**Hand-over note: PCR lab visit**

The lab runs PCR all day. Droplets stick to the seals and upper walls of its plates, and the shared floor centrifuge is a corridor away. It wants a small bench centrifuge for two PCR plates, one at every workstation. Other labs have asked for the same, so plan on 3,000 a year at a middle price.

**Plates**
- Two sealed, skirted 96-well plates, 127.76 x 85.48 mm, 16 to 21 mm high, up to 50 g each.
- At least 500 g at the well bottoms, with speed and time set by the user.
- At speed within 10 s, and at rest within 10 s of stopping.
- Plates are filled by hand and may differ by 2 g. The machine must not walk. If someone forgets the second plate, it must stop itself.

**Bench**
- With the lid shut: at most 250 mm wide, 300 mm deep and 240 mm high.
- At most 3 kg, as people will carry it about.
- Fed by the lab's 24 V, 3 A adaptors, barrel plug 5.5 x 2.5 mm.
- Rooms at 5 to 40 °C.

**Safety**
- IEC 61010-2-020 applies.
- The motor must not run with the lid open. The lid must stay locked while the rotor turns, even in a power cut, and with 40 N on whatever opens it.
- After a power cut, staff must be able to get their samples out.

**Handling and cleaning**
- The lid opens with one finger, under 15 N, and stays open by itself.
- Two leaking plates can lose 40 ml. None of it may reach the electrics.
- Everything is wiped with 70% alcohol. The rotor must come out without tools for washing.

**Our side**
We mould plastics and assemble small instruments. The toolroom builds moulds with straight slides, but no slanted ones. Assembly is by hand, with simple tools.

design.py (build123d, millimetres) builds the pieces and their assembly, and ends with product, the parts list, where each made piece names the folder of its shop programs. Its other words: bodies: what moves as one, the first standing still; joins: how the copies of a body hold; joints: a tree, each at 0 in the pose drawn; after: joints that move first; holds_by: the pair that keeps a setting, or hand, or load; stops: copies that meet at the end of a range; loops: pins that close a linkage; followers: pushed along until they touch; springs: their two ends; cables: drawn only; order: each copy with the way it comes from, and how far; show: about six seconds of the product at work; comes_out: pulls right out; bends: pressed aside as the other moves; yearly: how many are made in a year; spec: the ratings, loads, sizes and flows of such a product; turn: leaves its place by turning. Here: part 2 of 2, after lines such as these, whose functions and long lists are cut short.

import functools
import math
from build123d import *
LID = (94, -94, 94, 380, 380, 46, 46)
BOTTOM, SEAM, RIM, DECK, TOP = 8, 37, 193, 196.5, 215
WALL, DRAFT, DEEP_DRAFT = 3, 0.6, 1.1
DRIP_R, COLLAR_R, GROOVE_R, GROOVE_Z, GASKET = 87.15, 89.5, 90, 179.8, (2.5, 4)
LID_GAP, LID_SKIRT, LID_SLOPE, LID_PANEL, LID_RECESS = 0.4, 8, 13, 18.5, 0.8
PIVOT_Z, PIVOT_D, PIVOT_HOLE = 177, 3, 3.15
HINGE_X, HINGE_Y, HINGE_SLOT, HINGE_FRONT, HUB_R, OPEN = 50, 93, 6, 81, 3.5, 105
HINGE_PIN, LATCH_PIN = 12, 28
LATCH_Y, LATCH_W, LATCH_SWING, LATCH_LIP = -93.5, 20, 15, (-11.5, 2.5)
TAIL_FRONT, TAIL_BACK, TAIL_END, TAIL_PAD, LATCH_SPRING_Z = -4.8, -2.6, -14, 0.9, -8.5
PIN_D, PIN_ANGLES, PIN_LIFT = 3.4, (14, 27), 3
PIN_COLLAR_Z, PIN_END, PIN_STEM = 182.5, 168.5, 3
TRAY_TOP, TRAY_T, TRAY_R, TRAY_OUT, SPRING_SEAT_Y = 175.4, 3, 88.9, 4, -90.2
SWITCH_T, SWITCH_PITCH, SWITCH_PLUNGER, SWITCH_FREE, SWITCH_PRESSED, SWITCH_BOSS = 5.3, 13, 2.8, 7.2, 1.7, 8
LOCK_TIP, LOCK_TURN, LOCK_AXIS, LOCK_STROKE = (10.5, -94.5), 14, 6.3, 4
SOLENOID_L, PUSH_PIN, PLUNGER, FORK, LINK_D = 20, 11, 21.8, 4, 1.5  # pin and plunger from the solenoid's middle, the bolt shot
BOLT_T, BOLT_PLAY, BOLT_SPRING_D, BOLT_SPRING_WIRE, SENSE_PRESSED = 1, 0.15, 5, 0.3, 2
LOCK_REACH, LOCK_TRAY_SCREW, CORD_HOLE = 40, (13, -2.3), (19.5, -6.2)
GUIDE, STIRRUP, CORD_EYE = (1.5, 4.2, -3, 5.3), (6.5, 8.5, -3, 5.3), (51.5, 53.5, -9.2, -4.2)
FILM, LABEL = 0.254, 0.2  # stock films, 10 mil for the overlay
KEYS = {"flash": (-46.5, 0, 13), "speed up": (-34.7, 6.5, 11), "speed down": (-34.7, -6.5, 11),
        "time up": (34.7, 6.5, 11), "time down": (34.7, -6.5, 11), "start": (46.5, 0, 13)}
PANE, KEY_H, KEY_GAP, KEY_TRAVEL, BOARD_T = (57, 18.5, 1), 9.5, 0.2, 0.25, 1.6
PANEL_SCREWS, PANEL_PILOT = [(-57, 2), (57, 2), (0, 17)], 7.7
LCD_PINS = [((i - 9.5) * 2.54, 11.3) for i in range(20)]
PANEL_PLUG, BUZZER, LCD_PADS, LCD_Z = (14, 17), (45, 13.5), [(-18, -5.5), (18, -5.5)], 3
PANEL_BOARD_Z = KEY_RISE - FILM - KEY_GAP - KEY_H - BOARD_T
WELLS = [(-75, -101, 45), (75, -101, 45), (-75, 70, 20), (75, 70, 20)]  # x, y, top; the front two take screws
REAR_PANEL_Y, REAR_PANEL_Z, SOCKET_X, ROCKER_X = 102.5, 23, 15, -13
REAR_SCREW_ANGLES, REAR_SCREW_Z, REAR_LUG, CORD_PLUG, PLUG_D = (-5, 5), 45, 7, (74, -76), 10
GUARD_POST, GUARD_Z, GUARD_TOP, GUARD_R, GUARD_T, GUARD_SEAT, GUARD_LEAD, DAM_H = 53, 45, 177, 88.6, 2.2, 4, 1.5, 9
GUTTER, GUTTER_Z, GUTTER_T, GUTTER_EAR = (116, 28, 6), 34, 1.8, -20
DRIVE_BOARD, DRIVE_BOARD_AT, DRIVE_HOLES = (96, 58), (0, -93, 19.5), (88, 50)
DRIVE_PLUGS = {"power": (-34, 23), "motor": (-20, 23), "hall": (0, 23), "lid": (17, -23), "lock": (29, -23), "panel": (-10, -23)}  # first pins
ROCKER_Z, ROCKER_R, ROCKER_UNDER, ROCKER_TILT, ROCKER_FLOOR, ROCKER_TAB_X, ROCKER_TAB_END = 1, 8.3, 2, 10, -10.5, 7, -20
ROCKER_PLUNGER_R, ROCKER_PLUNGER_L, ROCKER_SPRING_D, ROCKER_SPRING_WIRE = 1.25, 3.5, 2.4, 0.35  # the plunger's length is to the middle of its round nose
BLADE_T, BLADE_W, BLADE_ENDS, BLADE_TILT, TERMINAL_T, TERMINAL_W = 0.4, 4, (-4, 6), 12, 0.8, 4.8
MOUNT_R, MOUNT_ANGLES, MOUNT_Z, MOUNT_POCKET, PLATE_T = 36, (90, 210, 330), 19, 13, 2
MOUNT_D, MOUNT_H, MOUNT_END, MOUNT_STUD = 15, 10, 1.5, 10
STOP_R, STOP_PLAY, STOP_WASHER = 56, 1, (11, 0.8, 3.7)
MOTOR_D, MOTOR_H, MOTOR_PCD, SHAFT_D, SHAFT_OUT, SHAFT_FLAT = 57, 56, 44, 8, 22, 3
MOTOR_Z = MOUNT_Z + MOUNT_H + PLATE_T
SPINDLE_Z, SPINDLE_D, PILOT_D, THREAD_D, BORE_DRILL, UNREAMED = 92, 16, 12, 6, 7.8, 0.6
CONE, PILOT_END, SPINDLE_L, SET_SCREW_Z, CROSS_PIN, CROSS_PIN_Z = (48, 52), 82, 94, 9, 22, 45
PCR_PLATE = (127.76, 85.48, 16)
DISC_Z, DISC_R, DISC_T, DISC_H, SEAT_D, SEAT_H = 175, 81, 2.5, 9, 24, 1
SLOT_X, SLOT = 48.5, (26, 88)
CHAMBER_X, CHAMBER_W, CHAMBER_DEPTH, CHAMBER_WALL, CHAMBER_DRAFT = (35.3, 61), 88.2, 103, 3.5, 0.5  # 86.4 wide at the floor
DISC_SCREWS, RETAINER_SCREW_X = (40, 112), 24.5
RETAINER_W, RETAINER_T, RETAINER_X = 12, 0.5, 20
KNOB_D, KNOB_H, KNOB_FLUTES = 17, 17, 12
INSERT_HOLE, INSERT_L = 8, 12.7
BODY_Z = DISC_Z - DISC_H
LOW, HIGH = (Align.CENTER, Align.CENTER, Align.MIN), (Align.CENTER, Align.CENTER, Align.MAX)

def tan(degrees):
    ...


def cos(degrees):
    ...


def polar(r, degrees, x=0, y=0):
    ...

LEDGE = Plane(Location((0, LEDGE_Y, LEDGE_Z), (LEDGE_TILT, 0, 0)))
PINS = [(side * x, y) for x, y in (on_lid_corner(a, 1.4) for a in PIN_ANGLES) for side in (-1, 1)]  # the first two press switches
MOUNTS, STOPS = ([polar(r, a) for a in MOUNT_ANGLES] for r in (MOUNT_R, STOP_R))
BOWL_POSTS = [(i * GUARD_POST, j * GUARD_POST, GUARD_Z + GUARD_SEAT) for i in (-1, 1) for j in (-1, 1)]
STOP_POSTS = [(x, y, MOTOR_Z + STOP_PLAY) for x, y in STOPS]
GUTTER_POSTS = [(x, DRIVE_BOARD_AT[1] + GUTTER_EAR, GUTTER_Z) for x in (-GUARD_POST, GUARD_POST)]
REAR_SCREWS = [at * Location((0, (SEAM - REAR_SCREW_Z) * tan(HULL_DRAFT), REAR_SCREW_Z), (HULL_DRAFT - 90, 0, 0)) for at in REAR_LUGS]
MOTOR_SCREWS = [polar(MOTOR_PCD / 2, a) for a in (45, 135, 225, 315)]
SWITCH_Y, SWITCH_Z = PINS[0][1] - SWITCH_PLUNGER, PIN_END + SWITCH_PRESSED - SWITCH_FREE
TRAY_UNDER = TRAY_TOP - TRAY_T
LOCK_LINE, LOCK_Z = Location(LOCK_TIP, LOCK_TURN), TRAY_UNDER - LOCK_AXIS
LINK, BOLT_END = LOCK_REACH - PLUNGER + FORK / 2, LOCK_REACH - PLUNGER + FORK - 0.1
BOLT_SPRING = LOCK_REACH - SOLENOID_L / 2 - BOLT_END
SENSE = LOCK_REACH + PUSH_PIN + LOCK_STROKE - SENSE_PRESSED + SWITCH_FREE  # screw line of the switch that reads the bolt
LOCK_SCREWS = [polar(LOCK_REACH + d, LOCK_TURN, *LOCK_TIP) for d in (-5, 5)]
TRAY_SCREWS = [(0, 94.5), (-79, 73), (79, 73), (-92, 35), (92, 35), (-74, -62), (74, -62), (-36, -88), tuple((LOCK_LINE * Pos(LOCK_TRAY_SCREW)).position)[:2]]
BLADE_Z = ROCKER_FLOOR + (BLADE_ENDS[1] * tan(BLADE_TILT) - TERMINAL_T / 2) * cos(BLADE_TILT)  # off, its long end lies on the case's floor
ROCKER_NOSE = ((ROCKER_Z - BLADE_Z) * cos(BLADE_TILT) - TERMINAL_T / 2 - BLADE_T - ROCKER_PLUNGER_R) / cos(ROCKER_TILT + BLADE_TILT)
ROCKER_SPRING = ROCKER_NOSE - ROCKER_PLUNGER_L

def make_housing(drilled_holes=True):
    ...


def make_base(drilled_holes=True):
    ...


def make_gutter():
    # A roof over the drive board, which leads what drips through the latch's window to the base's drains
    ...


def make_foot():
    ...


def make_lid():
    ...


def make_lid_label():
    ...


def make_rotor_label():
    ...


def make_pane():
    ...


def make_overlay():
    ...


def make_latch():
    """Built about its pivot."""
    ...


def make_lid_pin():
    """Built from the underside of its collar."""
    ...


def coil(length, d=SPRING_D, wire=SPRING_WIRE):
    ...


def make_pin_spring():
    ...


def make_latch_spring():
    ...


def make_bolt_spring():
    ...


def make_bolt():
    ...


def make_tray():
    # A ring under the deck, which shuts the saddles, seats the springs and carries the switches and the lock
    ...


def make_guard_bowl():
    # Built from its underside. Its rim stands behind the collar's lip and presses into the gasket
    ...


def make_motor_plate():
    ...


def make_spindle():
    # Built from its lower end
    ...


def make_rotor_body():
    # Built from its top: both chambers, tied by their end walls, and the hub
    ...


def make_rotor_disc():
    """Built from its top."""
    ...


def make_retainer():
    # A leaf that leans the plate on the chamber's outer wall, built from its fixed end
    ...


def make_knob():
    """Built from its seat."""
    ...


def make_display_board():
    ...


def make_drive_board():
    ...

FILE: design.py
def pan_screw(d, length, head, high, point):
    with BuildPart() as screw:
        with BuildSketch(Plane.XZ):
            Polygon((0, -length), (d / 2 - point / 2, -length), (d / 2, point - length), (d / 2, 0), (head / 2, 0), (head / 2, 0.55 * high), (0.32 * head, high), (0, high), align=None)
        revolve(axis=Axis.Z)
        with Locations((0, 0, high)), PolarLocations(0, 2, angular_range=180):
            Box(head / 2, d / 5, high, mode=Mode.SUBTRACT)
    return screw.part


def tapping_screw(d, length):
    return pan_screw(d, length, 1.9 * d, 0.83 * d, 0.8 * d)


def sleeve(d, length, bore=0):
    with BuildPart() as piece:
        Cylinder(d / 2, length, align=LOW)
        if bore:
            Cylinder(bore / 2, length, align=LOW, mode=Mode.SUBTRACT)
    return piece.part


def dowel(length, d=PIVOT_D):
    with BuildPart() as pin:
        Cylinder(d / 2, length, align=LOW)
        chamfer(pin.edges().filter_by(GeomType.CIRCLE), d / 10)
    return pin.part


def make_knob_insert():
    # Drawn at its hole's size; the knurls, 8.7 across, melt into the wall
    return sleeve(INSERT_HOLE, INSERT_L, THREAD_D)


def make_gasket():
    """From its sticky face. Drawn free; the edge of the bowl's rim presses it in by 30%."""
    return sleeve(2 * (DRIP_R + GASKET[0]), GASKET[1], 2 * DRIP_R)


def make_cord_plug():
    """From its head's underside."""
    r = PLUG_D / 2
    with BuildPart() as plug:
        with BuildSketch(Plane.XZ):
            Polygon((0, 0), (r - 1.1, 0), (r - 1.1, 9), (r - 0.55, 9), (r + 0.35, WALL + 0.8), (r - 0.05, WALL - 0.2), (r - 0.05, 0), (r + 1.5, 0), (r + 1.5, -1.2), (0, -1.5), align=None)
        revolve(axis=Axis.Z)
        with PolarLocations(r, 4), Locations((0, 0, 0.8)):
            Box(r, 1.4, 9, align=LOW, mode=Mode.SUBTRACT)
    return plug.part


def make_lcd_pad():
    with BuildPart() as pad:
        Cone(2.5, 3, LCD_Z, align=HIGH)
    return pad.part


def make_set_screw():
    with BuildPart() as screw:
        Cylinder(2, 5, align=HIGH)
        chamfer(screw.edges().sort_by(Axis.Z)[0], 0.45)
        with BuildSketch():
            RegularPolygon(1, 6, major_radius=False)
        extrude(amount=-2, mode=Mode.SUBTRACT)
    return screw.part


def make_motor():
    # The type that is tapped in its rear end shield
    with BuildPart() as motor:
        Cylinder(MOTOR_D / 2, MOTOR_H, align=LOW)
        chamfer(motor.edges().filter_by(GeomType.CIRCLE), 1)
        Cylinder(12.5, MOTOR_H + 2, align=LOW)
        with Locations((0, 0, 6)):
            Cylinder(SHAFT_D / 2 + 0.05, MOTOR_H, align=LOW, mode=Mode.SUBTRACT)
        with Locations(*MOTOR_SCREWS):
            Cylinder(2, 8, align=LOW, mode=Mode.SUBTRACT)
        with Locations((0, -MOTOR_D / 2, 7)):  # lead outlet
            Box(14, 5, 6)
    return motor.part


def make_motor_shaft():
    with BuildPart() as shaft:
        with Locations((0, 0, 6.1)):
            Cylinder(SHAFT_D / 2 - 0.005, MOTOR_H + SHAFT_OUT - 6.1, align=LOW)
        chamfer(shaft.edges().sort_by(Axis.Z)[-1], 0.8)
        with Locations((SHAFT_FLAT + 2, 0, MOTOR_H + SHAFT_OUT)):
            Box(4, SHAFT_D, 15, align=HIGH, mode=Mode.SUBTRACT)
    return shaft.part


def make_mount_plate():
    with BuildPart() as plate:
        Cylinder(MOUNT_D / 2 - 0.3, MOUNT_END, align=LOW)
        Cylinder(2, MOUNT_STUD, align=HIGH)
    return plate.part


def make_nut():
    with BuildPart() as nut:
        with BuildSketch():
            RegularPolygon(3.5, 6, major_radius=False)
            Circle(2, mode=Mode.SUBTRACT)
        extrude(amount=3.2)
    return nut.part


def make_solenoid():
    with BuildPart() as frame:
        Box(SOLENOID_L, 12, 11, align=LOW)
        with Locations((0, 0, 1)):
            Box(SOLENOID_L - 2, 12, 10, align=LOW, mode=Mode.SUBTRACT)
        with Locations(Location((0, 0, LOCK_AXIS), (0, 90, 0))):
            Cylinder(4.3, SOLENOID_L - 2)  # coil and magnet
            Cylinder(0.85, SOLENOID_L, mode=Mode.SUBTRACT)
            with Locations((0, 0, -LOCK_STROKE)):
                Cylinder(2.1, SOLENOID_L, align=LOW, mode=Mode.SUBTRACT)
        with GridLocations(10, 0, 2, 1):
            Cylinder(1, 1, align=LOW, mode=Mode.SUBTRACT)
    return frame.part


def make_solenoid_plunger():
    """Drawn let go: its forked end stands out, and the pin at its other end is drawn back."""
    with BuildPart() as plunger:
        with Locations(Location((0, 0, LOCK_AXIS), (0, 90, 0))):
            Cylinder(2, PLUNGER, align=LOW)
            Cylinder(0.75, PUSH_PIN, align=HIGH)
        with Locations((PLUNGER - FORK / 2, 0, LOCK_AXIS)):
            Box(FORK, FORK, BOLT_T + 0.2, mode=Mode.SUBTRACT)
            Cylinder(LINK_D / 2, FORK, mode=Mode.SUBTRACT)
    return plunger.part


def make_lid_switch():
    """On edge, about the middle of its screw holes."""
    with BuildPart() as case:
        with Locations((0, 0, -2.5)):
            Box(SWITCH_T, 18.5, 6.5, align=LOW)
            with GridLocations(0, 5, 1, 3):
                Box(2, 0.5, 3.5, align=HIGH)
        with Locations((0, SWITCH_PLUNGER, 0.8)):
            Cylinder(1.05, 4, align=LOW, mode=Mode.SUBTRACT)
        with BuildSketch(Plane.YZ), GridLocations(SWITCH_PITCH, 0, 2, 1):
            Circle(1.65)
        extrude(amount=SWITCH_T, both=True, mode=Mode.SUBTRACT)
    return case.part


def make_key_switch():
    with BuildPart() as body:
        Box(6, 6, 3.1, align=LOW)
        Box(5.7, 5.7, 3.5, align=LOW)  # steel cover
        with Locations((0, 0, 3.5)):
            with GridLocations(4.56, 4.56, 2, 2):
                Cylinder(0.42, 0.2, align=LOW)
            Cylinder(1.85, 2.6, mode=Mode.SUBTRACT)
        for y in (-2.25, 2.25):  # terminals
            with BuildSketch(Plane.XZ.offset(y)):
                Polygon((2.7, 1), (3.4, 1), (3.4, 0), (4.5, 0), (4.5, 0.3), (3.7, 0.3), (3.7, 1.3), (2.7, 1.3), align=None)
                mirror(about=Plane.YZ)
            extrude(amount=0.35, both=True)
    return body.part


def make_key_button():
    with BuildPart() as button:
        with Locations((0, 0, KEY_H)):
            Cylinder(1.75, KEY_H - 2.7, align=HIGH)
        chamfer(button.edges().sort_by(Axis.Z)[-1], 0.15)
    return button.part


def make_lcd():
    """From the board's top."""
    with BuildPart() as lcd:
        with Locations((0, 0.5, LCD_Z)):
            Box(56, 19, 2.8, align=LOW)
        with Locations(*LCD_PINS):
            with Locations((0, 0, 4.3)):
                Box(0.6, 0.3, 8, align=HIGH)
            with Locations((0, -1, 3.6)):
                Box(0.6, 2, 0.7, align=LOW)
    return lcd.part


def make_dc_socket():
    with BuildPart() as socket:
        Cylinder(6, 14, align=HIGH)
        Cylinder(6.9, 2, align=LOW)
        with Locations((0, 0, -8)):
            Cylinder(3.15, 10, align=LOW, mode=Mode.SUBTRACT)
            Cylinder(1.225, 9, align=LOW)
        with Locations((0, 0, -14), (0, -4, -14)):
            Box(2.2, 0.4, 4.5, align=HIGH)
    return socket.part


def make_socket_nut():
    with BuildPart() as nut:
        with BuildSketch():
            RegularPolygon(7, 6, major_radius=False)
            Circle(6.02, mode=Mode.SUBTRACT)
        extrude(amount=-4.3)
    return nut.part


def make_power_switch():
    # Its two plated brass terminals are drawn as one with the case
    ledge_z = ROCKER_Z - (ROCKER_UNDER + math.sqrt(ROCKER_R ** 2 - ROCKER_UNDER ** 2) * tan(ROCKER_TILT)) * cos(ROCKER_TILT)
    contact_z = BLADE_Z + (BLADE_ENDS[1] * tan(BLADE_TILT) + TERMINAL_T / 2 + BLADE_T) * cos(BLADE_TILT)
    with BuildPart() as case:
        Box(21, 15, 2, align=LOW)
        Box(18.9, 12.7, 12.5, align=HIGH)
        with BuildSketch(Plane.XZ):  # snap wedges
            Polygon((9.4, -2.2), (10.15, -2.9), (9.4, -8), align=None)
            mirror(about=Plane.YZ)
        extrude(amount=2.8, both=True)
        with Locations((0, 0, ledge_z)):  # the rocker's well, on whose ledges it stops, and the contacts' chamber
            Box(16.9, 11.3, 7, align=LOW, mode=Mode.SUBTRACT)
            Box(2 * ROCKER_TAB_X - TERMINAL_T, 11.3, ledge_z - ROCKER_FLOOR, align=HIGH, mode=Mode.SUBTRACT)
        with Locations(Location((0, 0, ROCKER_Z), (90, 0, 0))):
            Cylinder(0.65, 12.2, mode=Mode.SUBTRACT)
        with BuildSketch(Plane.XZ):  # the blade rocks on the middle terminal's round edge, and closes up against the outer one's hook
            for x, top in ((0, BLADE_Z), (ROCKER_TAB_X, contact_z)):
                with Locations((x, top)):
                    Rectangle(TERMINAL_T, top - ROCKER_TAB_END, align=(Align.CENTER, Align.MAX))
            with Locations((0, BLADE_Z)):
                Circle(TERMINAL_T / 2)
            with Locations((ROCKER_TAB_X + TERMINAL_T / 2, contact_z)):
                Rectangle(3, TERMINAL_T, align=(Align.MAX, Align.MIN))
        extrude(amount=TERMINAL_W / 2, both=True)
        with Locations((0, 0, BLADE_Z)), GridLocations(0, BLADE_W, 1, 2):  # horns, which stand in the blade's notches
            Box(TERMINAL_T, TERMINAL_W - BLADE_W, 1.4, align=LOW)
    return case.part


def make_rocker():
    """About its pivot."""
    with BuildPart() as rocker:
        with BuildSketch(Plane.XZ):
            Circle(ROCKER_R)
            Polygon((0, 1.3), (-9, 2.9), (-9, -ROCKER_UNDER), (9, -ROCKER_UNDER), (9, 2.9), align=None, mode=Mode.INTERSECT)
        extrude(amount=5.5, both=True)
        Cylinder(0.6, 12.1, rotation=(90, 0, 0))
        Cylinder(2, ROCKER_NOSE - 0.5, align=HIGH)  # stem, bored for the spring and the plunger
        Cylinder(ROCKER_PLUNGER_R + 0.05, ROCKER_NOSE, align=HIGH, mode=Mode.SUBTRACT)
    return rocker.part


def make_rocker_plunger():
    """From the middle of its nose."""
    with BuildPart() as plunger:
        Cylinder(ROCKER_PLUNGER_R, ROCKER_PLUNGER_L, align=LOW)
        Sphere(ROCKER_PLUNGER_R)
    return plunger.part


def make_rocker_spring():
    return coil(ROCKER_SPRING, ROCKER_SPRING_D, ROCKER_SPRING_WIRE)


def make_contact_blade():
    """About the axis on which it rocks. It tips over as the plunger passes the middle terminal, which is the click."""
    with BuildPart() as blade:
        with BuildSketch(Plane.XY.offset(TERMINAL_T / 2)):
            with Locations((sum(BLADE_ENDS) / 2, 0)):
                Rectangle(BLADE_ENDS[1] - BLADE_ENDS[0], BLADE_W)
            with GridLocations(0, BLADE_W, 1, 2):
                Rectangle(TERMINAL_T + 0.4, TERMINAL_W - BLADE_W + 0.2, mode=Mode.SUBTRACT)
        extrude(amount=BLADE_T)
    return blade.part


def make_pcr_plate():
    """ANSI/SLAS 1 to 4: full skirt, 96 wells at 9, sealed with film."""
    length, width, high = PCR_PLATE
    with BuildPart() as plate:
        for inset, top, mode in ((0, 2.4, Mode.ADD), (2, high, Mode.ADD), (3, high - 1, Mode.SUBTRACT)):
            with BuildSketch():
                RectangleRounded(length - 2 * inset, width - 2 * inset, 3.2 - inset / 2)
            extrude(amount=top, mode=mode)
        with Locations((0, 0, 1)), GridLocations(9, 9, 12, 8):
            Cone(1.2, 3, high - 2, align=LOW)
    return plate.part


# Where things stand
UP, DOWN, FLIP, ALONG_X = [0, 0, 1], [0, 0, -1], Rot(180, 0, 0), Rot(0, 90, 0)
REAR = Location((0, REAR_PANEL_Y, REAR_PANEL_Z), (-90, 0, 0))
POWER = Pos(ROCKER_X, 0) * REAR
ROCKER_OFF, BLADE_OFF = POWER * Location((0, 0, ROCKER_Z), (0, -ROCKER_TILT, 0)), POWER * Location((0, 0, BLADE_Z), (0, BLADE_TILT, 0))
PANEL = LEDGE.location * Pos(0, 0, PANEL_BOARD_Z + BOARD_T)
HALVES = [Rot(0, 0, 0), Rot(0, 0, 180)]
PLATE_X = CHAMBER_X[1] - CHAMBER_DEPTH * tan(CHAMBER_DRAFT)
PLATE_TOP, KNOB_Z = BODY_Z - CHAMBER_DEPTH + PCR_PLATE[0], DISC_Z + SEAT_H
SWITCHES = [Pos(x, SWITCH_Y, SWITCH_Z) for x, y in PINS[:2]]
BOLT = LOCK_LINE * Pos(0, 0, LOCK_Z)
LOCK = LOCK_LINE * Location((LOCK_REACH, 0, TRAY_UNDER), (0, 180, 0))
BOLT_SWITCH = BOLT * Plane((SENSE, SWITCH_PLUNGER, 0), (0, 0, -1), (-1, 0, 0)).location

if __name__ == "__main__":
    screw, short_screw, long_screw, switch_screw = tapping_screw(2.9, 9.5), tapping_screw(2.9, 6.5), tapping_screw(3.5, 16), tapping_screw(2.9, 13)
    m4_screw, m2_screw, nut = pan_screw(4, 8, 8, 3.1, 0.5), pan_screw(2, 5, 4, 1.6, 0.25), make_nut()
    washer, spring_washer, wave_washer = sleeve(9, 0.8, 4.3), sleeve(7.6, 0.9, 4.6), sleeve(5, 0.5, 2.2)
    foot, lid_pin, pin_spring, retainer, pcr_plate = make_foot(), make_lid_pin(), make_pin_spring(), make_retainer(), make_pcr_plate()
    mount_plate, mount_rubber, lid_switch, key_switch = make_mount_plate(), sleeve(MOUNT_D, MOUNT_H - 2 * MOUNT_END), make_lid_switch(), make_key_switch()
    hinge_pin, plunger, key_button, lcd_pad, stop_washer = dowel(HINGE_PIN), sleeve(2, 4.2), make_key_button(), make_lcd_pad(), sleeve(*STOP_WASHER)
    assembly = Compound(children=[
        make_base(),  # Base-1
        make_housing(),  # Housing-1
        make_lid(),  # Lid-1
        *[Pos(x, y) * foot for x, y, top in WELLS],  # Foot
        *[Pos(x, y, top - WALL) * FLIP * long_screw for x, y, top in WELLS[:2]],  # Housing screw
        *[at * screw for at in REAR_SCREWS],  # Rear screw
        Pos(0, 0, GROOVE_Z) * FLIP * make_gasket(),  # Gasket-1
        Pos(0, 0, TOP - LID_RECESS) * make_lid_label(),  # Lid label-1
        *[Pos(x - HINGE_PIN / 2, HINGE_Y, PIVOT_Z) * ALONG_X * hinge_pin for x in (-HINGE_X, HINGE_X)],  # Hinge pin
        Pos(0, LATCH_Y, PIVOT_Z) * make_latch(),  # Latch-1
        Pos(-LATCH_PIN / 2, LATCH_Y, PIVOT_Z) * ALONG_X * dowel(LATCH_PIN),  # Latch pin-1
        Location((0, LATCH_Y + TAIL_BACK, PIVOT_Z + LATCH_SPRING_Z), (-90, 0, 0)) * make_latch_spring(),  # Latch spring-1
        *[Pos(x, y, PIN_COLLAR_Z) * lid_pin for x, y in PINS],  # Lid pin
        *[Pos(x, y, TRAY_TOP) * pin_spring for x, y in PINS],  # Pin spring
        make_tray(),  # Tray-1
        *[Pos(x, y, TRAY_UNDER) * FLIP * screw for x, y in TRAY_SCREWS],  # Tray screw
        *[at * lid_switch for at in SWITCHES],  # Lid switch
        *[at * Pos(0, SWITCH_PLUNGER, SWITCH_FREE - SWITCH_PRESSED - 4.2) * plunger for at in SWITCHES],  # Lid switch plunger
        *[at * Location((s * SWITCH_T / 2, d * SWITCH_PITCH / 2, 0), (0, s * 90, 0)) * switch_screw for s, at in zip((-1, 1), SWITCHES) for d in (-1, 1)],  # Switch screw
        LOCK * make_solenoid(),  # Lock solenoid-1
        LOCK * make_solenoid_plunger(),  # Lock plunger-1
        *[Pos(x, y, TRAY_TOP) * wave_washer for x, y in LOCK_SCREWS],  # Solenoid washer
        *[Pos(x, y, TRAY_TOP + 0.5) * m2_screw for x, y in LOCK_SCREWS],  # Solenoid screw
        BOLT * Pos(0, 0, -BOLT_T / 2) * make_bolt(),  # Bolt-1
        BOLT * Pos(LINK, 0, -FORK / 2) * dowel(FORK, LINK_D),  # Link pin-1
        BOLT * Pos(BOLT_END, 0) * ALONG_X * make_bolt_spring(),  # Bolt spring-1
        BOLT_SWITCH * lid_switch,  # Bolt switch-1
        BOLT_SWITCH * Pos(0, SWITCH_PLUNGER, SWITCH_FREE - 4.2) * plunger,  # Bolt switch plunger-1
        *[BOLT_SWITCH * Pos(SWITCH_T / 2, d * SWITCH_PITCH / 2) * ALONG_X * switch_screw for d in (-1, 1)],  # Bolt switch screw
        Pos(*CORD_PLUG, BOTTOM) * make_cord_plug(),  # Cord plug-1
        LEDGE.location * Pos(0, 0, -FILM) * make_overlay(),  # Overlay-1
        LEDGE.location * Pos(0, 0, -FILM - PANE[2]) * make_pane(),  # Pane-1
        PANEL * Pos(0, 0, -BOARD_T) * make_display_board(),  # Display board-1
        PANEL * make_lcd(),  # LCD-1
        *[PANEL * Pos(u, v) * FLIP * lcd_pad for u, v in LCD_PADS],  # LCD pad

        *[PANEL * Pos(u, v) * key_switch for u, v, d in KEYS.values()],  # Key switch
        *[PANEL * Pos(u, v) * key_button for u, v, d in KEYS.values()],  # Key button
        *[PANEL * Pos(u, v, -BOARD_T) * FLIP * screw for u, v in PANEL_SCREWS],  # Display screw
        Pos(DRIVE_BOARD_AT) * make_drive_board(),  # Drive board-1
        *[Pos(DRIVE_BOARD_AT) * Pos(0, 0, BOARD_T) * at * screw for at in GridLocations(*DRIVE_HOLES, 2, 2)],  # Board screw
        Pos(0, DRIVE_BOARD_AT[1], GUTTER_Z) * make_gutter(),  # Gutter-1
        *[Pos(x, y, top + GUTTER_T) * screw for x, y, top in GUTTER_POSTS],  # Gutter screw
        Pos(SOCKET_X, 0) * REAR * make_dc_socket(),  # DC socket-1
        Pos(SOCKET_X, -2.5) * REAR * make_socket_nut(),  # Socket nut-1
        POWER * make_power_switch(),  # Power switch-1
        ROCKER_OFF * make_rocker(),  # Power rocker-1
        ROCKER_OFF * Pos(0, 0, -ROCKER_SPRING) * make_rocker_spring(),  # Rocker spring-1
        ROCKER_OFF * Pos(0, 0, -ROCKER_NOSE) * make_rocker_plunger(),  # Rocker plunger-1
        BLADE_OFF * make_contact_blade(),  # Contact blade-1
        *[Pos(x, y, MOUNT_Z) * mount_plate for x, y in MOUNTS],  # Mount lower plate
        *[Pos(x, y, MOUNT_Z + MOUNT_END) * mount_rubber for x, y in MOUNTS],  # Mount rubber
        *[Pos(x, y, MOUNT_Z + MOUNT_H) * FLIP * mount_plate for x, y in MOUNTS],  # Mount upper plate
        *[Pos(x, y, MOUNT_Z - WALL) * FLIP * washer for x, y in MOUNTS],  # Mount washer
        *[Pos(x, y, MOUNT_Z - WALL - 0.8) * FLIP * spring_washer for x, y in MOUNTS],  # Lower spring washer
        *[Pos(x, y, MOUNT_Z - WALL - 1.7) * FLIP * nut for x, y in MOUNTS],  # Lower mount nut
        *[Pos(x, y, MOTOR_Z) * spring_washer for x, y in MOUNTS],  # Upper spring washer
        *[Pos(x, y, MOTOR_Z + 0.9) * nut for x, y in MOUNTS],  # Upper mount nut
        *[Pos(at) * stop_washer for at in STOP_POSTS],  # Stop washer
        *[Pos(x, y, top + STOP_WASHER[1]) * screw for x, y, top in STOP_POSTS],  # Stop screw
        Pos(0, 0, MOTOR_Z - PLATE_T) * make_motor_plate(),  # Motor plate-1
        Pos(0, 0, MOTOR_Z) * make_motor(),  # Motor-1
        Pos(0, 0, MOTOR_Z) * make_motor_shaft(),  # Motor shaft-1
        *[Pos(x, y, MOTOR_Z - PLATE_T) * FLIP * spring_washer for x, y in MOTOR_SCREWS],  # Motor washer
        *[Pos(x, y, MOTOR_Z - PLATE_T - 0.9) * FLIP * m4_screw for x, y in MOTOR_SCREWS],  # Motor screw
        Pos(0, 0, SPINDLE_Z) * make_spindle(),  # Spindle-1
        Pos(SHAFT_FLAT + 5, 0, SPINDLE_Z + SET_SCREW_Z) * ALONG_X * make_set_screw(),  # Set screw-1
        Pos(-CROSS_PIN / 2, 0, SPINDLE_Z + CROSS_PIN_Z) * ALONG_X * dowel(CROSS_PIN),  # Cross pin-1
        Pos(0, 0, GUARD_Z) * make_guard_bowl(),  # Guard bowl-1
        *[Pos(x, y, top + GUARD_T) * screw for x, y, top in BOWL_POSTS],  # Bowl screw
        Pos(0, 0, BODY_Z) * make_rotor_body(),  # Rotor body-1
        Pos(0, 0, DISC_Z) * make_rotor_disc(),  # Rotor disc-1
        Pos(0, 0, DISC_Z) * make_rotor_label(),  # Rotor label-1
        *[Pos(0, 0, BODY_Z - WALL) * at * FLIP * screw for at in GridLocations(*DISC_SCREWS, 2, 2)],  # Disc screw
        *[half * Pos(RETAINER_X, 0, BODY_Z) * retainer for half in HALVES],  # Retainer leaf
        *[half * Pos(RETAINER_SCREW_X, 0, BODY_Z + RETAINER_T) * short_screw for half in HALVES],  # Retainer screw
        Pos(0, 0, KNOB_Z) * make_knob(),  # Knob-1
        Pos(0, 0, KNOB_Z) * make_knob_insert(),  # Knob insert-1
        *[half * Location((PLATE_X, 0, PLATE_TOP - PCR_PLATE[0] / 2), (0, -90, 0)) * pcr_plate for half in HALVES],  # PCR plate
    ])


def copies(name, count):
    return [f"{name}-{i + 1}" for i in range(count)]


def put(names, way, travel=30):
    return {"put": names if isinstance(names, list) else [names], "from": list(way), "travel": travel}


def made(folder, material, finish, **more):
    return {"folder": folder, "material": material, "finish": finish, **more}


def unit(name, material, finish, grams, **more):
    return {"bought": name, "material": material, "finish": finish, "grams": grams, **more}


def thread(d, pitch, start, end, male=False):
    return {"male": male, "d": d, "pitch": pitch, "from": list(start), "to": list(end)}


def point(place, *at):
    return list((place * Pos(*at)).position)


def plug(name, pin=0, pitch=2.5):
    """A pin of one of the drive board's plugs."""
    return point(Pos(DRIVE_BOARD_AT), DRIVE_PLUGS[name][0] + pin * pitch, DRIVE_PLUGS[name][1], BOARD_T)


def wire(d, colour, *places):
    """A lead that passes its places in turn."""
    ways = [list((Vector(*places[min(i + 1, len(places) - 1)]) - Vector(*places[max(i - 1, 0)])).normalized()) for i in range(len(places))]
    return {"d": d, "finish": f"{colour} plastic", "through": [["frame", list(p), way] for p, way in zip(places, ways)]}


def dropping(name, pin=0, pitch=2.5):
    x, y, z = plug(name, pin, pitch)
    return (x, y, z + 18), (x, y, z)


def round_bowl(z, *angles):
    return [(*polar(GUARD_R + 4, a), z) for a in angles]


def down_corner(i):
    """The way of the top's leads down the front right corner and round the gutter's end."""
    return (68 - 1.5 * i, -76 - 1.5 * i, 90), (66 - 1.5 * i, -90, 50), (62 - 1.5 * i, -108, 44), (46, -124 + 1.5 * i, 43)


def act(name, joint, grip, at, hold, by, *curve, source="worked"):
    return {"act": name, "joint": joint, "from": curve[0][0], "to": curve[-1][0], "grip": grip, "at": list(at), "hold": hold, "by": by,
            "curve": [list(pair) for pair in curve], "source": source}


MOTOR = "brushless motor 24 V 60 W, 3000 rpm, 0.16 N m, with Hall sensors, 57 x 56, shaft 8"
MOUNT = "rubber buffer mount 15 x 10 M4, two studs 10 mm"
SOLENOID = "latching pull solenoid 24 V, 10 W pulse, frame 20 x 12 x 11, stroke 4, pulls 1.5 N, its magnet holds 4 N, without spring"
MICROSWITCH = "sealed long-stroke microswitch, 1 mA to 2 A, 0.75 N, 18.5 x 6.5 x 5.3, trips at 0.8, travel 2.1, solder tags"
TACT = "tactile switch 6 x 6 x 9.5, surface mount, 1.6 N"
SOCKET = "two-pole DC socket for a 5.5 x 2.5 plug, 24 V 5 A, M12 neck"
ROCKER = "snap-in rocker switch, 6 A, 3 N, for a cut-out of 19.2 x 13; its spring 2.5 N/mm, free length 7"
OUT, IN = list(LEDGE.z_dir), list(-LEDGE.z_dir)
ALONG_LOCK, ACROSS_LOCK = [*polar(1, LOCK_TURN), 0], [*polar(1, LOCK_TURN - 90), 0]
UNLOCKED = {"lock": LOCK_STROKE}
LID_OPEN, KNOB_OFF = {**UNLOCKED, "latch": LATCH_SWING, "lid": OPEN}, 360 * (SPINDLE_Z + SPINDLE_L - KNOB_Z)
LID_GRIP, KNOB_GRIP, PLATE_GRIP = (30, LID[1] + 1.5, RIM + 3), (KNOB_D / 2, 0, KNOB_Z + 9), (PLATE_X - PCR_PLATE[2] / 2, 0, PLATE_TOP - 4)
PLATE_DRAG = [["Retainer leaf-1", "PCR plate-1"], ["PCR plate-1", "Rotor body-1"]]
TAGS = [[point(at, 0, y, -6) for y in (5, 0)] for at in SWITCHES]  # common and normally open
BOLT_TAGS = [[point(BOLT_SWITCH, x, y, z) for x, z in ((0, -6), (4, -9))] for y in (5, -5)]  # common and normally closed

product = {
    "name": "Two-plate microplate centrifuge",
    "yearly": 3000,
    "pieces": {
        "Base": made("base", "ABS", "#7c8083 plastic"),
        "Housing": made("housing", "ABS", "#e6e4e7 plastic"),
        "Lid": made("lid", "PC", "#2a2434 smoked plastic"),  # the rotor shows dimly through it
        "Foot": made("foot", "rubber NR", "black rubber"),
        "Lid label": made("lid_label", "PET", "white plastic"),
        "Latch": made("latch", "acetal (POM)", "#bdbdbd plastic"),
        "Latch spring": made("latch_spring", "spring steel", "steel"),
        "Lid pin": made("lid_pin", "acetal (POM)", "#bdbdbd plastic"),
        "Pin spring": made("pin_spring", "stainless steel 304", "stainless steel"),
        "Bolt": made("bolt", "stainless steel 304", "stainless steel"),
        "Bolt spring": made("bolt_spring", "stainless steel 304", "stainless steel"),
        "Tray": made("tray", "ABS", "black plastic"),
        "Overlay": made("overlay", "PC", "#35b4f2 plastic", flexible=True),
        "Pane": made("pane", "PC", "#686c70 clear plastic"),
        "Display board": made("display_board", "FR4", "green"),
        "Drive board": made("drive_board", "FR4", "green"),
        "Gutter": made("gutter", "ABS", "black plastic"),
        "Motor plate": made("motor_plate", "steel DC01", "zinc steel"),
        "Spindle": made("spindle", "stainless steel 303", "stainless steel",
                        threads=[thread(THREAD_D, 1, (0, 0, PILOT_END + 2), (0, 0, SPINDLE_L), True), thread(4, 0.7, (SPINDLE_D / 2, 0, SET_SCREW_Z), (SHAFT_D / 2, 0, SET_SCREW_Z))]),
        "Guard bowl": made("guard_bowl", "PC-ABS", "black plastic"),
        "Rotor body": made("rotor_body", "PA6-GF30", "black plastic"),
        "Rotor disc": made("rotor_disc", "ABS", "#c4c2c3 plastic"),
        "Rotor label": made("rotor_label", "PET", "white plastic"),
        "Retainer leaf": made("retainer", "stainless spring steel 301", "stainless steel", flexible=True),
        "Knob": made("knob", "ABS", "#e6e4e7 plastic"),
        "Knob insert": unit("heat-set insert M6 x 12.7, knurled, for a hole of 8", "brass", "brass", 2.7, threads=[thread(THREAD_D, 1, (0, 0, 0), (0, 0, INSERT_L))]),
        "Gasket": unit("self-adhesive closed-cell EPDM foam strip 2.5 x 4, laid as a ring", "foam", "black rubber", 0.8),
        "Cord plug": unit("snap-in nylon plug for a hole of 10 in a wall of 3", "pa66", "black plastic", 0.48),
        "LCD pad": {"bought": "FOOT 6x3"},
        "Link pin": {"bought": f"ISO2338 {LINK_D}x{FORK}"},
        "Hinge pin": {"bought": f"ISO2338 3x{HINGE_PIN}"},
        "Latch pin": {"bought": f"ISO2338 3x{LATCH_PIN}"},
        "Cross pin": {"bought": f"ISO2338 3x{CROSS_PIN}"},
        "Set screw": {"bought": "ISO4026 M4x5"},
        "Housing screw": {"bought": "TAPPING 3.5x16"},
        **{f"{name} screw": {"bought": "TAPPING 2.9x9.5"} for name in ("Tray", "Display", "Bowl", "Disc", "Board", "Rear", "Gutter", "Stop")},
        "Retainer screw": {"bought": "TAPPING 2.9x6.5"},
        **{name: {"bought": "TAPPING 2.9x13"} for name in ("Switch screw", "Bolt switch screw")},
        "Solenoid screw": {"bought": "ISO7045 M2x5"},
        "Solenoid washer": {"bought": "DIN137 M2"},  # waved, drawn pressed flat
        **{f"{end} mount nut": {"bought": "ISO4032 M4"} for end in ("Lower", "Upper")},
        "Mount washer": {"bought": "ISO7089 M4"},
        "Stop washer": unit("large or penny washer ISO7093 M3.5, 11 x 0.8, zinc steel", "mild steel", "zinc steel", 0.53),
        # Split rings, drawn closed and pressed flat
        **{f"{name} washer": unit("spring lock washer M4, DIN 127 B, 4.1 x 7.6 x 0.9", "zinc steel", "zinc steel", 0.19) for name in ("Motor", "Lower spring", "Upper spring")},
        "Motor screw": {"bought": "ISO7045 M4x8"},
        "Motor": unit(MOTOR, "aluminium and copper", "aluminium", 520, threads=[thread(4, 0.7, (x, y, 0), (x, y, 8)) for x, y in MOTOR_SCREWS]),
        "Motor shaft": unit(MOTOR, "steel", "steel", 28),
        **{f"Mount {end} plate": unit(MOUNT, "zinc steel", "zinc steel", 2.9, threads=[thread(4, 0.7, (0, 0, 0), (0, 0, -MOUNT_STUD), True)]) for end in ("lower", "upper")},
        "Mount rubber": unit(MOUNT, "rubber, 55 shore a", "black", 1.4, flexible=True),
        "Lock solenoid": unit(SOLENOID, "zinc steel", "zinc steel", 10, threads=[thread(2, 0.4, (x, 0, 0), (x, 0, 1)) for x in (-5, 5)]),
        "Lock plunger": unit(SOLENOID, "nickel-plated steel", "steel", 2.2),
        **{f"{name} switch": unit(MICROSWITCH, "pbt", "black plastic", 0.9) for name in ("Lid", "Bolt")},
        **{f"{name} switch plunger": unit(MICROSWITCH, "pbt", "red plastic", 0.02) for name in ("Lid", "Bolt")},
        "Key switch": unit(TACT, "pa6", "black plastic", 0.25),
        "Key button": unit(TACT, "pom", "grey plastic", 0.088),
        "LCD": unit("segment LCD glass 8 digits, 5 V, 20 pins at 2.54, 56 x 19", "glass", "#686c70 plastic", 7),  # its maker etches the segments to order; drawn blank
        # A bought 24 V adaptor feeds the socket, and is not among the pieces
        "DC socket": unit(SOCKET, "pa6, glass-filled", "black plastic", 2.6, threads=[thread(12, 1, (0, 0, -14), (0, 0, 0), True)]),
        "Socket nut": unit(SOCKET, "brass, nickel-plated", "nickel", 2, threads=[thread(12, 1, (0, 0, -4.3), (0, 0, 0))]),
        "Power switch": unit(ROCKER, "pa66", "black plastic", 2.6),
        "Power rocker": unit(ROCKER, "pa66", "black plastic", 0.9),
        "Rocker spring": unit(ROCKER, "spring steel", "steel", 0.044),
        "Rocker plunger": unit(ROCKER, "pom", "white plastic", 0.03),
        "Contact blade": unit(ROCKER, "brass, silver-plated", "silver", 0.13),
        "PCR plate": unit("PCR plate, 96 wells, full skirt, sealed", "PP", "white plastic", 35, prop=True),
    },
    "bodies": {
        "frame": [],
        "lid": ["Lid-1", "Lid label-1"],
        "latch": ["Latch-1"],
        "lock": ["Lock plunger-1", "Link pin-1"],
        "bolt": ["Bolt-1"],
        "bolt switch": ["Bolt switch plunger-1"],
        "spindle": ["Motor shaft-1", "Spindle-1", "Set screw-1", "Cross pin-1"],
        "rotor": ["Rotor body-1", "Rotor disc-1", "Rotor label-1", *copies("Disc screw", 4), *copies("Retainer leaf", 2), *copies("Retainer screw", 2)],
        "knob": ["Knob-1", "Knob insert-1"],
        "rocker": ["Power rocker-1"],
        "rocker plunger": ["Rocker plunger-1"],
        "contact blade": ["Contact blade-1"],
        **{f"plate {i}": [f"PCR plate-{i}"] for i in (1, 2)},
        **{f"pin {i}": [f"Lid pin-{i}"] for i in (1, 2, 3, 4)},
        **{f"switch {i}": [f"Lid switch plunger-{i}"] for i in (1, 2)},
        **{key: [f"Key button-{i}"] for i, key in enumerate(KEYS, 1)},
    },
    "joins": [
        *[[foot, "Base-1", "press"] for foot in copies("Foot", 4)],
        ["Lid label-1", "Lid-1", "glue"], ["Rotor label-1", "Rotor disc-1", "glue"], ["Overlay-1", "Housing-1", "glue"], ["Pane-1", "Overlay-1", "glue"],
        ["Knob insert-1", "Knob-1", "press"],  # knurled, and pressed in hot
        ["Cross pin-1", "Spindle-1", "press"], ["Link pin-1", "Lock plunger-1", "press"], ["Power switch-1", "Base-1", "snap"], ["Cord plug-1", "Base-1", "snap"],
        ["Gasket-1", "Housing-1", "glue"], *[[pad, "Display board-1", "glue"] for pad in copies("LCD pad", 2)],
        ["Set screw-1", "Spindle-1", "glue"],  # thread locker, which a key can break
        *[[part, "Display board-1", "solder"] for part in ("LCD-1", *copies("Key switch", 6))],
    ],
    "joints": [
        # The shutting lid rocks the latch by its ramp, with no hand on it
        {"name": "latch", "type": "hinge", "on": "frame", "moves": "latch", "at": [0, LATCH_Y, PIVOT_Z], "axis": [1, 0, 0], "range": [0, LATCH_SWING], "after": UNLOCKED},
        {"name": "lid", "type": "hinge", "on": "frame", "moves": "lid", "at": [0, HINGE_Y, PIVOT_Z], "axis": [-1, 0, 0], "range": [0, OPEN], "after": {**UNLOCKED, "latch": LATCH_SWING}, "holds_by": "hand"},
        # The spring keeps the bolt shot, with or without power. At standstill a pulse, or the cord, draws it back onto the solenoid's magnet; a reverse pulse lets it go
        *[{"name": name, "type": "slide", "on": "frame", "moves": name, "at": point(BOLT, along, 0), "axis": ALONG_LOCK, "range": [0, travel]}
          for name, along, travel in (("lock", LOCK_REACH, LOCK_STROKE), ("bolt", STIRRUP[0], LOCK_STROKE), ("bolt switch", SENSE - SWITCH_FREE, SENSE_PRESSED))],
        {"name": "spin", "type": "hinge", "on": "frame", "moves": "spindle", "at": [0, 0, MOTOR_Z + MOTOR_H], "axis": UP},
        {"name": "knob", "type": "screw", "on": "spindle", "moves": "knob", "at": [0, 0, KNOB_Z], "axis": UP, "pitch": 1, "range": [0, KNOB_OFF], "after": LID_OPEN, "comes_out": True},
        {"name": "rotor", "type": "slide", "on": "spindle", "moves": "rotor", "at": [0, 0, BODY_Z], "axis": UP, "range": [0, 150], "after": {**LID_OPEN, "knob": KNOB_OFF}, "comes_out": True, "holds_by": "hand"},
        {"name": "power", "type": "hinge", "on": "frame", "moves": "rocker", "at": point(ROCKER_OFF, 0, 0), "axis": DOWN, "range": [0, 2 * ROCKER_TILT], "holds_by": ["Rocker plunger-1", "Contact blade-1"]},
        {"name": "rocker plunger", "type": "slide", "on": "rocker", "moves": "rocker plunger", "at": point(ROCKER_OFF, 0, 0, -ROCKER_SPRING), "axis": list(Plane(ROCKER_OFF).z_dir), "range": [0, 0.7]},
        {"name": "contact blade", "type": "hinge", "on": "frame", "moves": "contact blade", "at": point(BLADE_OFF, 0, 0), "axis": UP, "range": [0, 2 * BLADE_TILT]},
        *[{"name": f"plate {i}", "type": "slide", "on": "rotor", "moves": f"plate {i}", "at": [x, 0, DISC_Z], "axis": UP, "range": [0, 140], "after": LID_OPEN, "comes_out": True, "holds_by": "hand"} for i, x in ((1, SLOT_X), (2, -SLOT_X))],
        *[{"name": f"pin {i}", "type": "slide", "on": "frame", "moves": f"pin {i}", "at": [x, y, RIM], "axis": UP, "range": [0, PIN_LIFT]} for i, (x, y) in enumerate(PINS, 1)],
        *[{"name": f"switch {i}", "type": "slide", "on": "frame", "moves": f"switch {i}", "at": [x, y, PIN_END], "axis": UP, "range": [0, SWITCH_PRESSED]} for i, (x, y) in enumerate(PINS[:2], 1)],
        *[{"name": key, "type": "slide", "on": "frame", "moves": key, "at": point(PANEL, u, v, KEY_H), "axis": IN, "range": [0, KEY_TRAVEL]} for key, (u, v, d) in KEYS.items()],
    ],
    "stops": [
        {"joint": "latch", "at": 0, "between": ["Latch-1", "Housing-1"]}, {"joint": "latch", "at": LATCH_SWING, "between": ["Latch-1", "Housing-1"]},
        {"joint": "bolt", "at": 0, "between": ["Bolt-1", "Tray-1"]},
        *[{"joint": "power", "at": end, "between": ["Power rocker-1", "Power switch-1"]} for end in (0, 2 * ROCKER_TILT)],
        *[{"joint": "contact blade", "at": end, "between": ["Contact blade-1", "Power switch-1"]} for end in (0, 2 * BLADE_TILT)],
        {"joint": "lid", "at": 0, "between": ["Lid-1", "Housing-1"]}, {"joint": "lid", "at": OPEN, "between": ["Lid-1", "Housing-1"]},
        *[{"joint": f"pin {i}", "at": PIN_LIFT, "between": [f"Lid pin-{i}", "Housing-1"]} for i in (1, 2, 3, 4)],
    ],
    "loops": [{"between": ["bolt", "lock"], "at": point(BOLT, LINK, 0), "axis": UP}],
    "followers": [
        {"joint": "rocker plunger", "between": ["Rocker plunger-1", "Contact blade-1"], "toward": -1},
        {"joint": "contact blade", "between": ["Contact blade-1", "Rocker plunger-1"], "toward": 1},  # for switching on; switching off, the plunger tips it back
        {"joint": "bolt switch", "between": ["Bolt switch plunger-1", "Lock plunger-1"], "toward": -1},
        *[{"joint": f"pin {i}", "between": [f"Lid pin-{i}", "Lid-1"], "toward": 1} for i in (1, 2, 3, 4)],
        *[{"joint": f"switch {i}", "between": [f"Lid switch plunger-{i}", f"Lid pin-{i}"], "toward": 1} for i in (1, 2)],
    ],
    "bends": [[f"Retainer leaf-{i}", f"PCR plate-{i}"] for i in (1, 2)],
    "springs": [
        {"copy": "Rocker spring-1", "from": ["rocker", point(ROCKER_OFF, 0, 0)], "to": ["rocker plunger", point(ROCKER_OFF, 0, 0, -ROCKER_SPRING)]},
        {"copy": "Bolt spring-1", "from": ["bolt", point(BOLT, BOLT_END, 0)], "to": ["frame", point(BOLT, BOLT_END + BOLT_SPRING, 0)]},
        {"copy": "Latch spring-1", "from": ["frame", [0, SPRING_SEAT_Y, PIVOT_Z + LATCH_SPRING_Z]], "to": ["latch", [0, LATCH_Y + TAIL_BACK, PIVOT_Z + LATCH_SPRING_Z]]},
        *[{"copy": f"Pin spring-{i}", "from": ["frame", [x, y, TRAY_TOP]], "to": [f"pin {i}", [x, y, PIN_COLLAR_Z]]} for i, (x, y) in enumerate(PINS, 1)],
    ],
    "cables": [
        wire(1.8, "red", point(REAR, SOCKET_X, 0, -18.5), (10, 76, 23), (-2, 76, 23), point(POWER, ROCKER_TAB_X, 0, ROCKER_TAB_END)),
        wire(1.8, "red", point(POWER, 0, 0, ROCKER_TAB_END), (-18, 50, 21), (-16, -10, 21), (-19, -44, 22), (-31, -60, 36), *dropping("power")),
        wire(1.8, "black", point(REAR, SOCKET_X, -4, -18.5), (-4, 72, 26), (-14, 48, 21), (-13, -10, 21), (-16, -44, 22), (-27, -60, 36), *dropping("power", 1, 3.96)),
        *[wire(1.6, colour, (2 * i - 6, -MOTOR_D / 2 - 2.5, MOTOR_Z + 7), (3 * i - 17, -55, 41), *dropping("motor", i, 3.96)) for i, colour in enumerate(("yellow", "green", "blue"))],
        wire(3.5, "grey", (4, -MOTOR_D / 2 - 2.5, MOTOR_Z + 7), (6, -55, 40), *dropping("hall", 2)),  # five cores, drawn as one
        # The lid's two switches and the bolt's lie in series
        wire(1.2, "white", TAGS[0][0], (-82, 54, 140), *round_bowl(135, 137, 120, 90, 60, 43), (82, 54, 140), TAGS[1][0]),
        wire(1.2, "white", TAGS[1][1], (88, 47, 144), *round_bowl(140, 18, 0, -18, -35), *BOLT_TAGS[1][::-1]),
        wire(1.2, "white", *BOLT_TAGS[0], (72, -72, 130), *down_corner(0), *dropping("lid")),
        wire(1.2, "white", TAGS[0][1], (-85, 49, 136), *round_bowl(130, 137, 120, 90, 60, 30, 0, -30), (71, -64, 115), *down_corner(1), *dropping("lid", 1)),
        *[wire(1.2, colour, point(LOCK, -4 - 2 * i, 0, LOCK_AXIS + 4.3), (55 + 2 * i, -82, 130), *down_corner(2 + i), *dropping("lock", i, 2)) for i, colour in enumerate(("red", "black"))],
        # A flat ribbon, drawn round
        wire(4, "grey", point(PANEL, PANEL_PLUG[0] + 10, PANEL_PLUG[1], -BOARD_T), point(PANEL, PANEL_PLUG[0] + 10, PANEL_PLUG[1], -10), (12, -111, 45), *dropping("panel", 5, 2)),
        # Release cord for a power cut, knotted to the bolt and to the plug under the base
        {"d": 0.6, "finish": "white plastic", "through": [
            ["bolt", point(BOLT, *CORD_HOLE), ALONG_LOCK], ["frame", point(BOLT, CORD_EYE[1], CORD_EYE[2] + 2.5), ALONG_LOCK],
            ["frame", point(BOLT, CORD_EYE[1] + 1.5, CORD_EYE[2] + 2, -12), DOWN], ["frame", [*CORD_PLUG, SEAM], DOWN], ["frame", [*CORD_PLUG, BOTTOM], DOWN]]},
    ],
    "order": [
        {"put": ["Base-1"]},
        put(["Power switch-1", "Power rocker-1", "Rocker spring-1", "Rocker plunger-1", "Contact blade-1"], (0, 1, 0)), put("DC socket-1", (0, 1, 0)), put("Socket nut-1", (0, -1, 0), 20),
        put("Drive board-1", UP), put(copies("Board screw", 4), UP), put("Gutter-1", UP), put(copies("Gutter screw", 2), UP),
        {"group": "drive", "steps": [
            {"put": ["Motor plate-1"]}, put(["Motor-1", "Motor shaft-1"], UP), put(copies("Motor washer", 4), DOWN), put(copies("Motor screw", 4), DOWN),
            *[put([f"Mount {part}-{i}" for part in ("lower plate", "rubber", "upper plate")], DOWN) for i in (1, 2, 3)], put(copies("Upper spring washer", 3), UP), put(copies("Upper mount nut", 3), UP),
            {"group": "spindle", "steps": [{"put": ["Spindle-1"]}, put("Cross pin-1", (1, 0, 0))]}, put("@spindle", UP), put("Set screw-1", (1, 0, 0))]},
        put("@drive", UP, 170), put(copies("Mount washer", 3), DOWN), put(copies("Lower spring washer", 3), DOWN), put(copies("Lower mount nut", 3), DOWN),
        put(copies("Stop washer", 3), UP), put(copies("Stop screw", 3), UP),
        put("Guard bowl-1", UP, 160), put(copies("Bowl screw", 4), UP, 150),
        # The rotor is balanced on its own drive before the top goes on
        {"group": "rotor", "steps": [
            {"put": ["Rotor body-1"]}, put(copies("Retainer leaf", 2), UP, 80), put(copies("Retainer screw", 2), UP),
            put("Rotor disc-1", UP), put(copies("Disc screw", 4), DOWN, 125), put("Rotor label-1", UP)]},
        put("@rotor", UP, 140),
        {"group": "knob", "steps": [{"put": ["Knob-1"]}, put("Knob insert-1", DOWN)]}, put("@knob", UP),
        put(copies("PCR plate", 2), UP, 140),  # the user puts these in, through the open lid
        {"group": "top", "steps": [
            {"put": ["Housing-1"]}, put("Gasket-1", DOWN, 150),
            {"group": "lid", "steps": [{"put": ["Lid-1"]}, put("Lid label-1", UP)]}, put("@lid", UP, 40),
            {**put("Latch-1", (0, *polar(1, 120))), "turn": {"at": [0, -106, 175], "axis": [1, 0, 0], "angle": 45}},  # tail first, swung in over the sill
            {"put": ["Latch pin-1"], "path": [[-LATCH_PIN, 0, 0], [0, 0, -20], [LATCH_PIN, 20, 0], [0, 0, -130]]},
            *[{"put": [f"Hinge pin-{i}"], "path": [[13 * s, 0, 0], [0, 0, -150]]} for i, s in ((1, 1), (2, -1))],
            put(copies("Lid pin", 4), DOWN, 170), put(copies("Pin spring", 4), DOWN, 160),
            {"group": "tray", "steps": [
                {"put": ["Tray-1"]}, {"put": ["Bolt-1"], "path": [[*polar(STIRRUP[1] + LOCK_STROKE + 1, LOCK_TURN), 0], [0, 0, -30]]},
                {"group": "lock", "steps": [{"put": ["Lock solenoid-1", "Lock plunger-1"]}, put("Bolt spring-1", (*polar(-1, LOCK_TURN), 0))]},
                put("@lock", ACROSS_LOCK), put(copies("Solenoid washer", 2), UP), put(copies("Solenoid screw", 2), UP), put("Link pin-1", DOWN),
                put(["Bolt switch-1", "Bolt switch plunger-1"], DOWN), put(copies("Bolt switch screw", 2), DOWN),
                *[step for i, s in ((1, -1), (2, 1)) for step in (put([f"Lid switch-{i}", f"Lid switch plunger-{i}"], (s, 0, 0)), put([f"Switch screw-{2 * i - 1}", f"Switch screw-{2 * i}"], (s, 0, 0)))]]},
            put("@tray", DOWN, 150), put(copies("Tray screw", len(TRAY_SCREWS)), DOWN, 150), put("Latch spring-1", DOWN, 140),
            {"group": "display", "steps": [{"put": ["Display board-1"]}, put(copies("LCD pad", 2), OUT), put("LCD-1", OUT), *[put([f"Key switch-{i}", f"Key button-{i}"], OUT) for i in range(1, 7)]]},
            put("@display", IN, 40), put(copies("Display screw", 3), IN), put("Pane-1", UP, 150), put("Overlay-1", UP, 150)]},
        put("@top", UP, 170), put(copies("Housing screw", 2), DOWN, 60), *[put(f"Rear screw-{i}", Plane(at).z_dir) for i, at in enumerate(REAR_SCREWS, 1)],
        put(copies("Foot", 4), DOWN), put("Cord plug-1", DOWN),
    ],
    "show": [
        {"move": UNLOCKED, "seconds": 0.1}, {"move": {"latch": LATCH_SWING}, "seconds": 0.3}, {"move": {"lid": OPEN}, "seconds": 0.8}, {"move": {"latch": 0, "spin": 360}, "seconds": 1},
        {"move": {"plate 1": 100, "plate 2": 100}, "seconds": 0.6}, {"move": {"plate 1": 0, "plate 2": 0}, "seconds": 0.6},
        {"move": {"lid": 7}, "seconds": 0.7}, {"move": {"lid": 0, "latch": LATCH_SWING}, "seconds": 0.3}, {"move": {"latch": 0}, "seconds": 0.1},
        {"move": {"start": KEY_TRAVEL}, "seconds": 0.15}, {"move": {"start": 0, "lock": 0}, "seconds": 0.15},
        {"move": {"spin": 1800}, "seconds": 1.2, "steady": True},
    ],

    "spec": {
        "size": [225, 255, 215], "grams": 2500, "volts": 24, "watts": 60, "rpm": 3000, "rcf": 608,
        "mates": [["PCR plate-1", "SBS plate"], ["PCR plate-1", "wells 96"]],
        "wetted": copies("PCR plate", 2), "meets": ["water", "ethanol"], "range_c": [5, 40],
        "acts": [
            act("switch on", "power", "Power rocker-1", (ROCKER_X + 7, REAR_PANEL_Y + 4.9, REAR_PANEL_Z), "Base-1", ["Rocker spring-1", ["Rocker plunger-1", "Contact blade-1"]], (0, 24), (7, 21), (10, 7), (13, -3), (19.5, -6), (2 * ROCKER_TILT, 20), source="switch's data sheet, 3 N; curve worked"),
            act("press latch", "latch", "Latch-1", (0, LATCH_Y - 11, PIVOT_Z + 7), "Housing-1", ["Latch spring-1", ["Latch-1", "Lid-1"]], (0, 2.9), (12.5, 5.8), (13.5, 5.6), (LATCH_SWING, 6)),
            act("raise lid", "lid", "Lid-1", LID_GRIP, "Housing-1", copies("Pin spring", 4), (4.2, 0), (6.5, 0.7), (45, 0.4), (75, 0), (OPEN, -0.35)),
            act("index rotor", "spin", "Knob-1", KNOB_GRIP, "Housing-1", ["motor's bearings and cogging"], (0, 12), (10, 8), (180, 8), source="guessed from such motors"),
            act("take plate out", "plate 1", "PCR plate-1", PLATE_GRIP, "Rotor disc-1", PLATE_DRAG, (0, 0.9), (3, 0.75), (42, 0.75), (50, 0.35), (140, 0.35)),
            act("put plate in", "plate 1", "PCR plate-1", PLATE_GRIP, "Rotor disc-1", PLATE_DRAG, (140, -0.35), (50, -0.35), (43, 0.3), (39, 0.1), (0, 0.1)),
            act("shut lid", "lid", "Lid-1", LID_GRIP, "Housing-1", [*copies("Pin spring", 4), "latch's ramp"], (OPEN, 0.35), (75, 0), (45, -0.4), (7, -0.7), (4.2, 0), (2, 0.7), (1.2, 6), (0.3, 15), (0, 1.4)),
            # The finger lies on the overlay's key, which gives 0.2 before it meets this button
            act("key press", "start", "Key button-6", point(PANEL, *KEYS["start"][:2], KEY_H), "Housing-1", ["bought switch's dome", "overlay"], (0, 1.5), (0.15, 3.7), (0.2, 3.2), (KEY_TRAVEL, 4.2), source="switch's data sheet; overlay worked"),
            act("undo rotor knob", "knob", "Knob-1", KNOB_GRIP, "Rotor disc-1", [["Knob-1", "Rotor disc-1"], ["Knob insert-1", "Spindle-1"]], (0, 600), (30, 10), (KNOB_OFF, 5), source="guessed for fingers on a knob of this size"),
            act("lift rotor out", "rotor", "Rotor disc-1", (SLOT_X - SLOT[0] / 2, 25, DISC_Z - 3), "Housing-1", [], (0, 4.8), (150, 4.8)),
        ],
    },
}
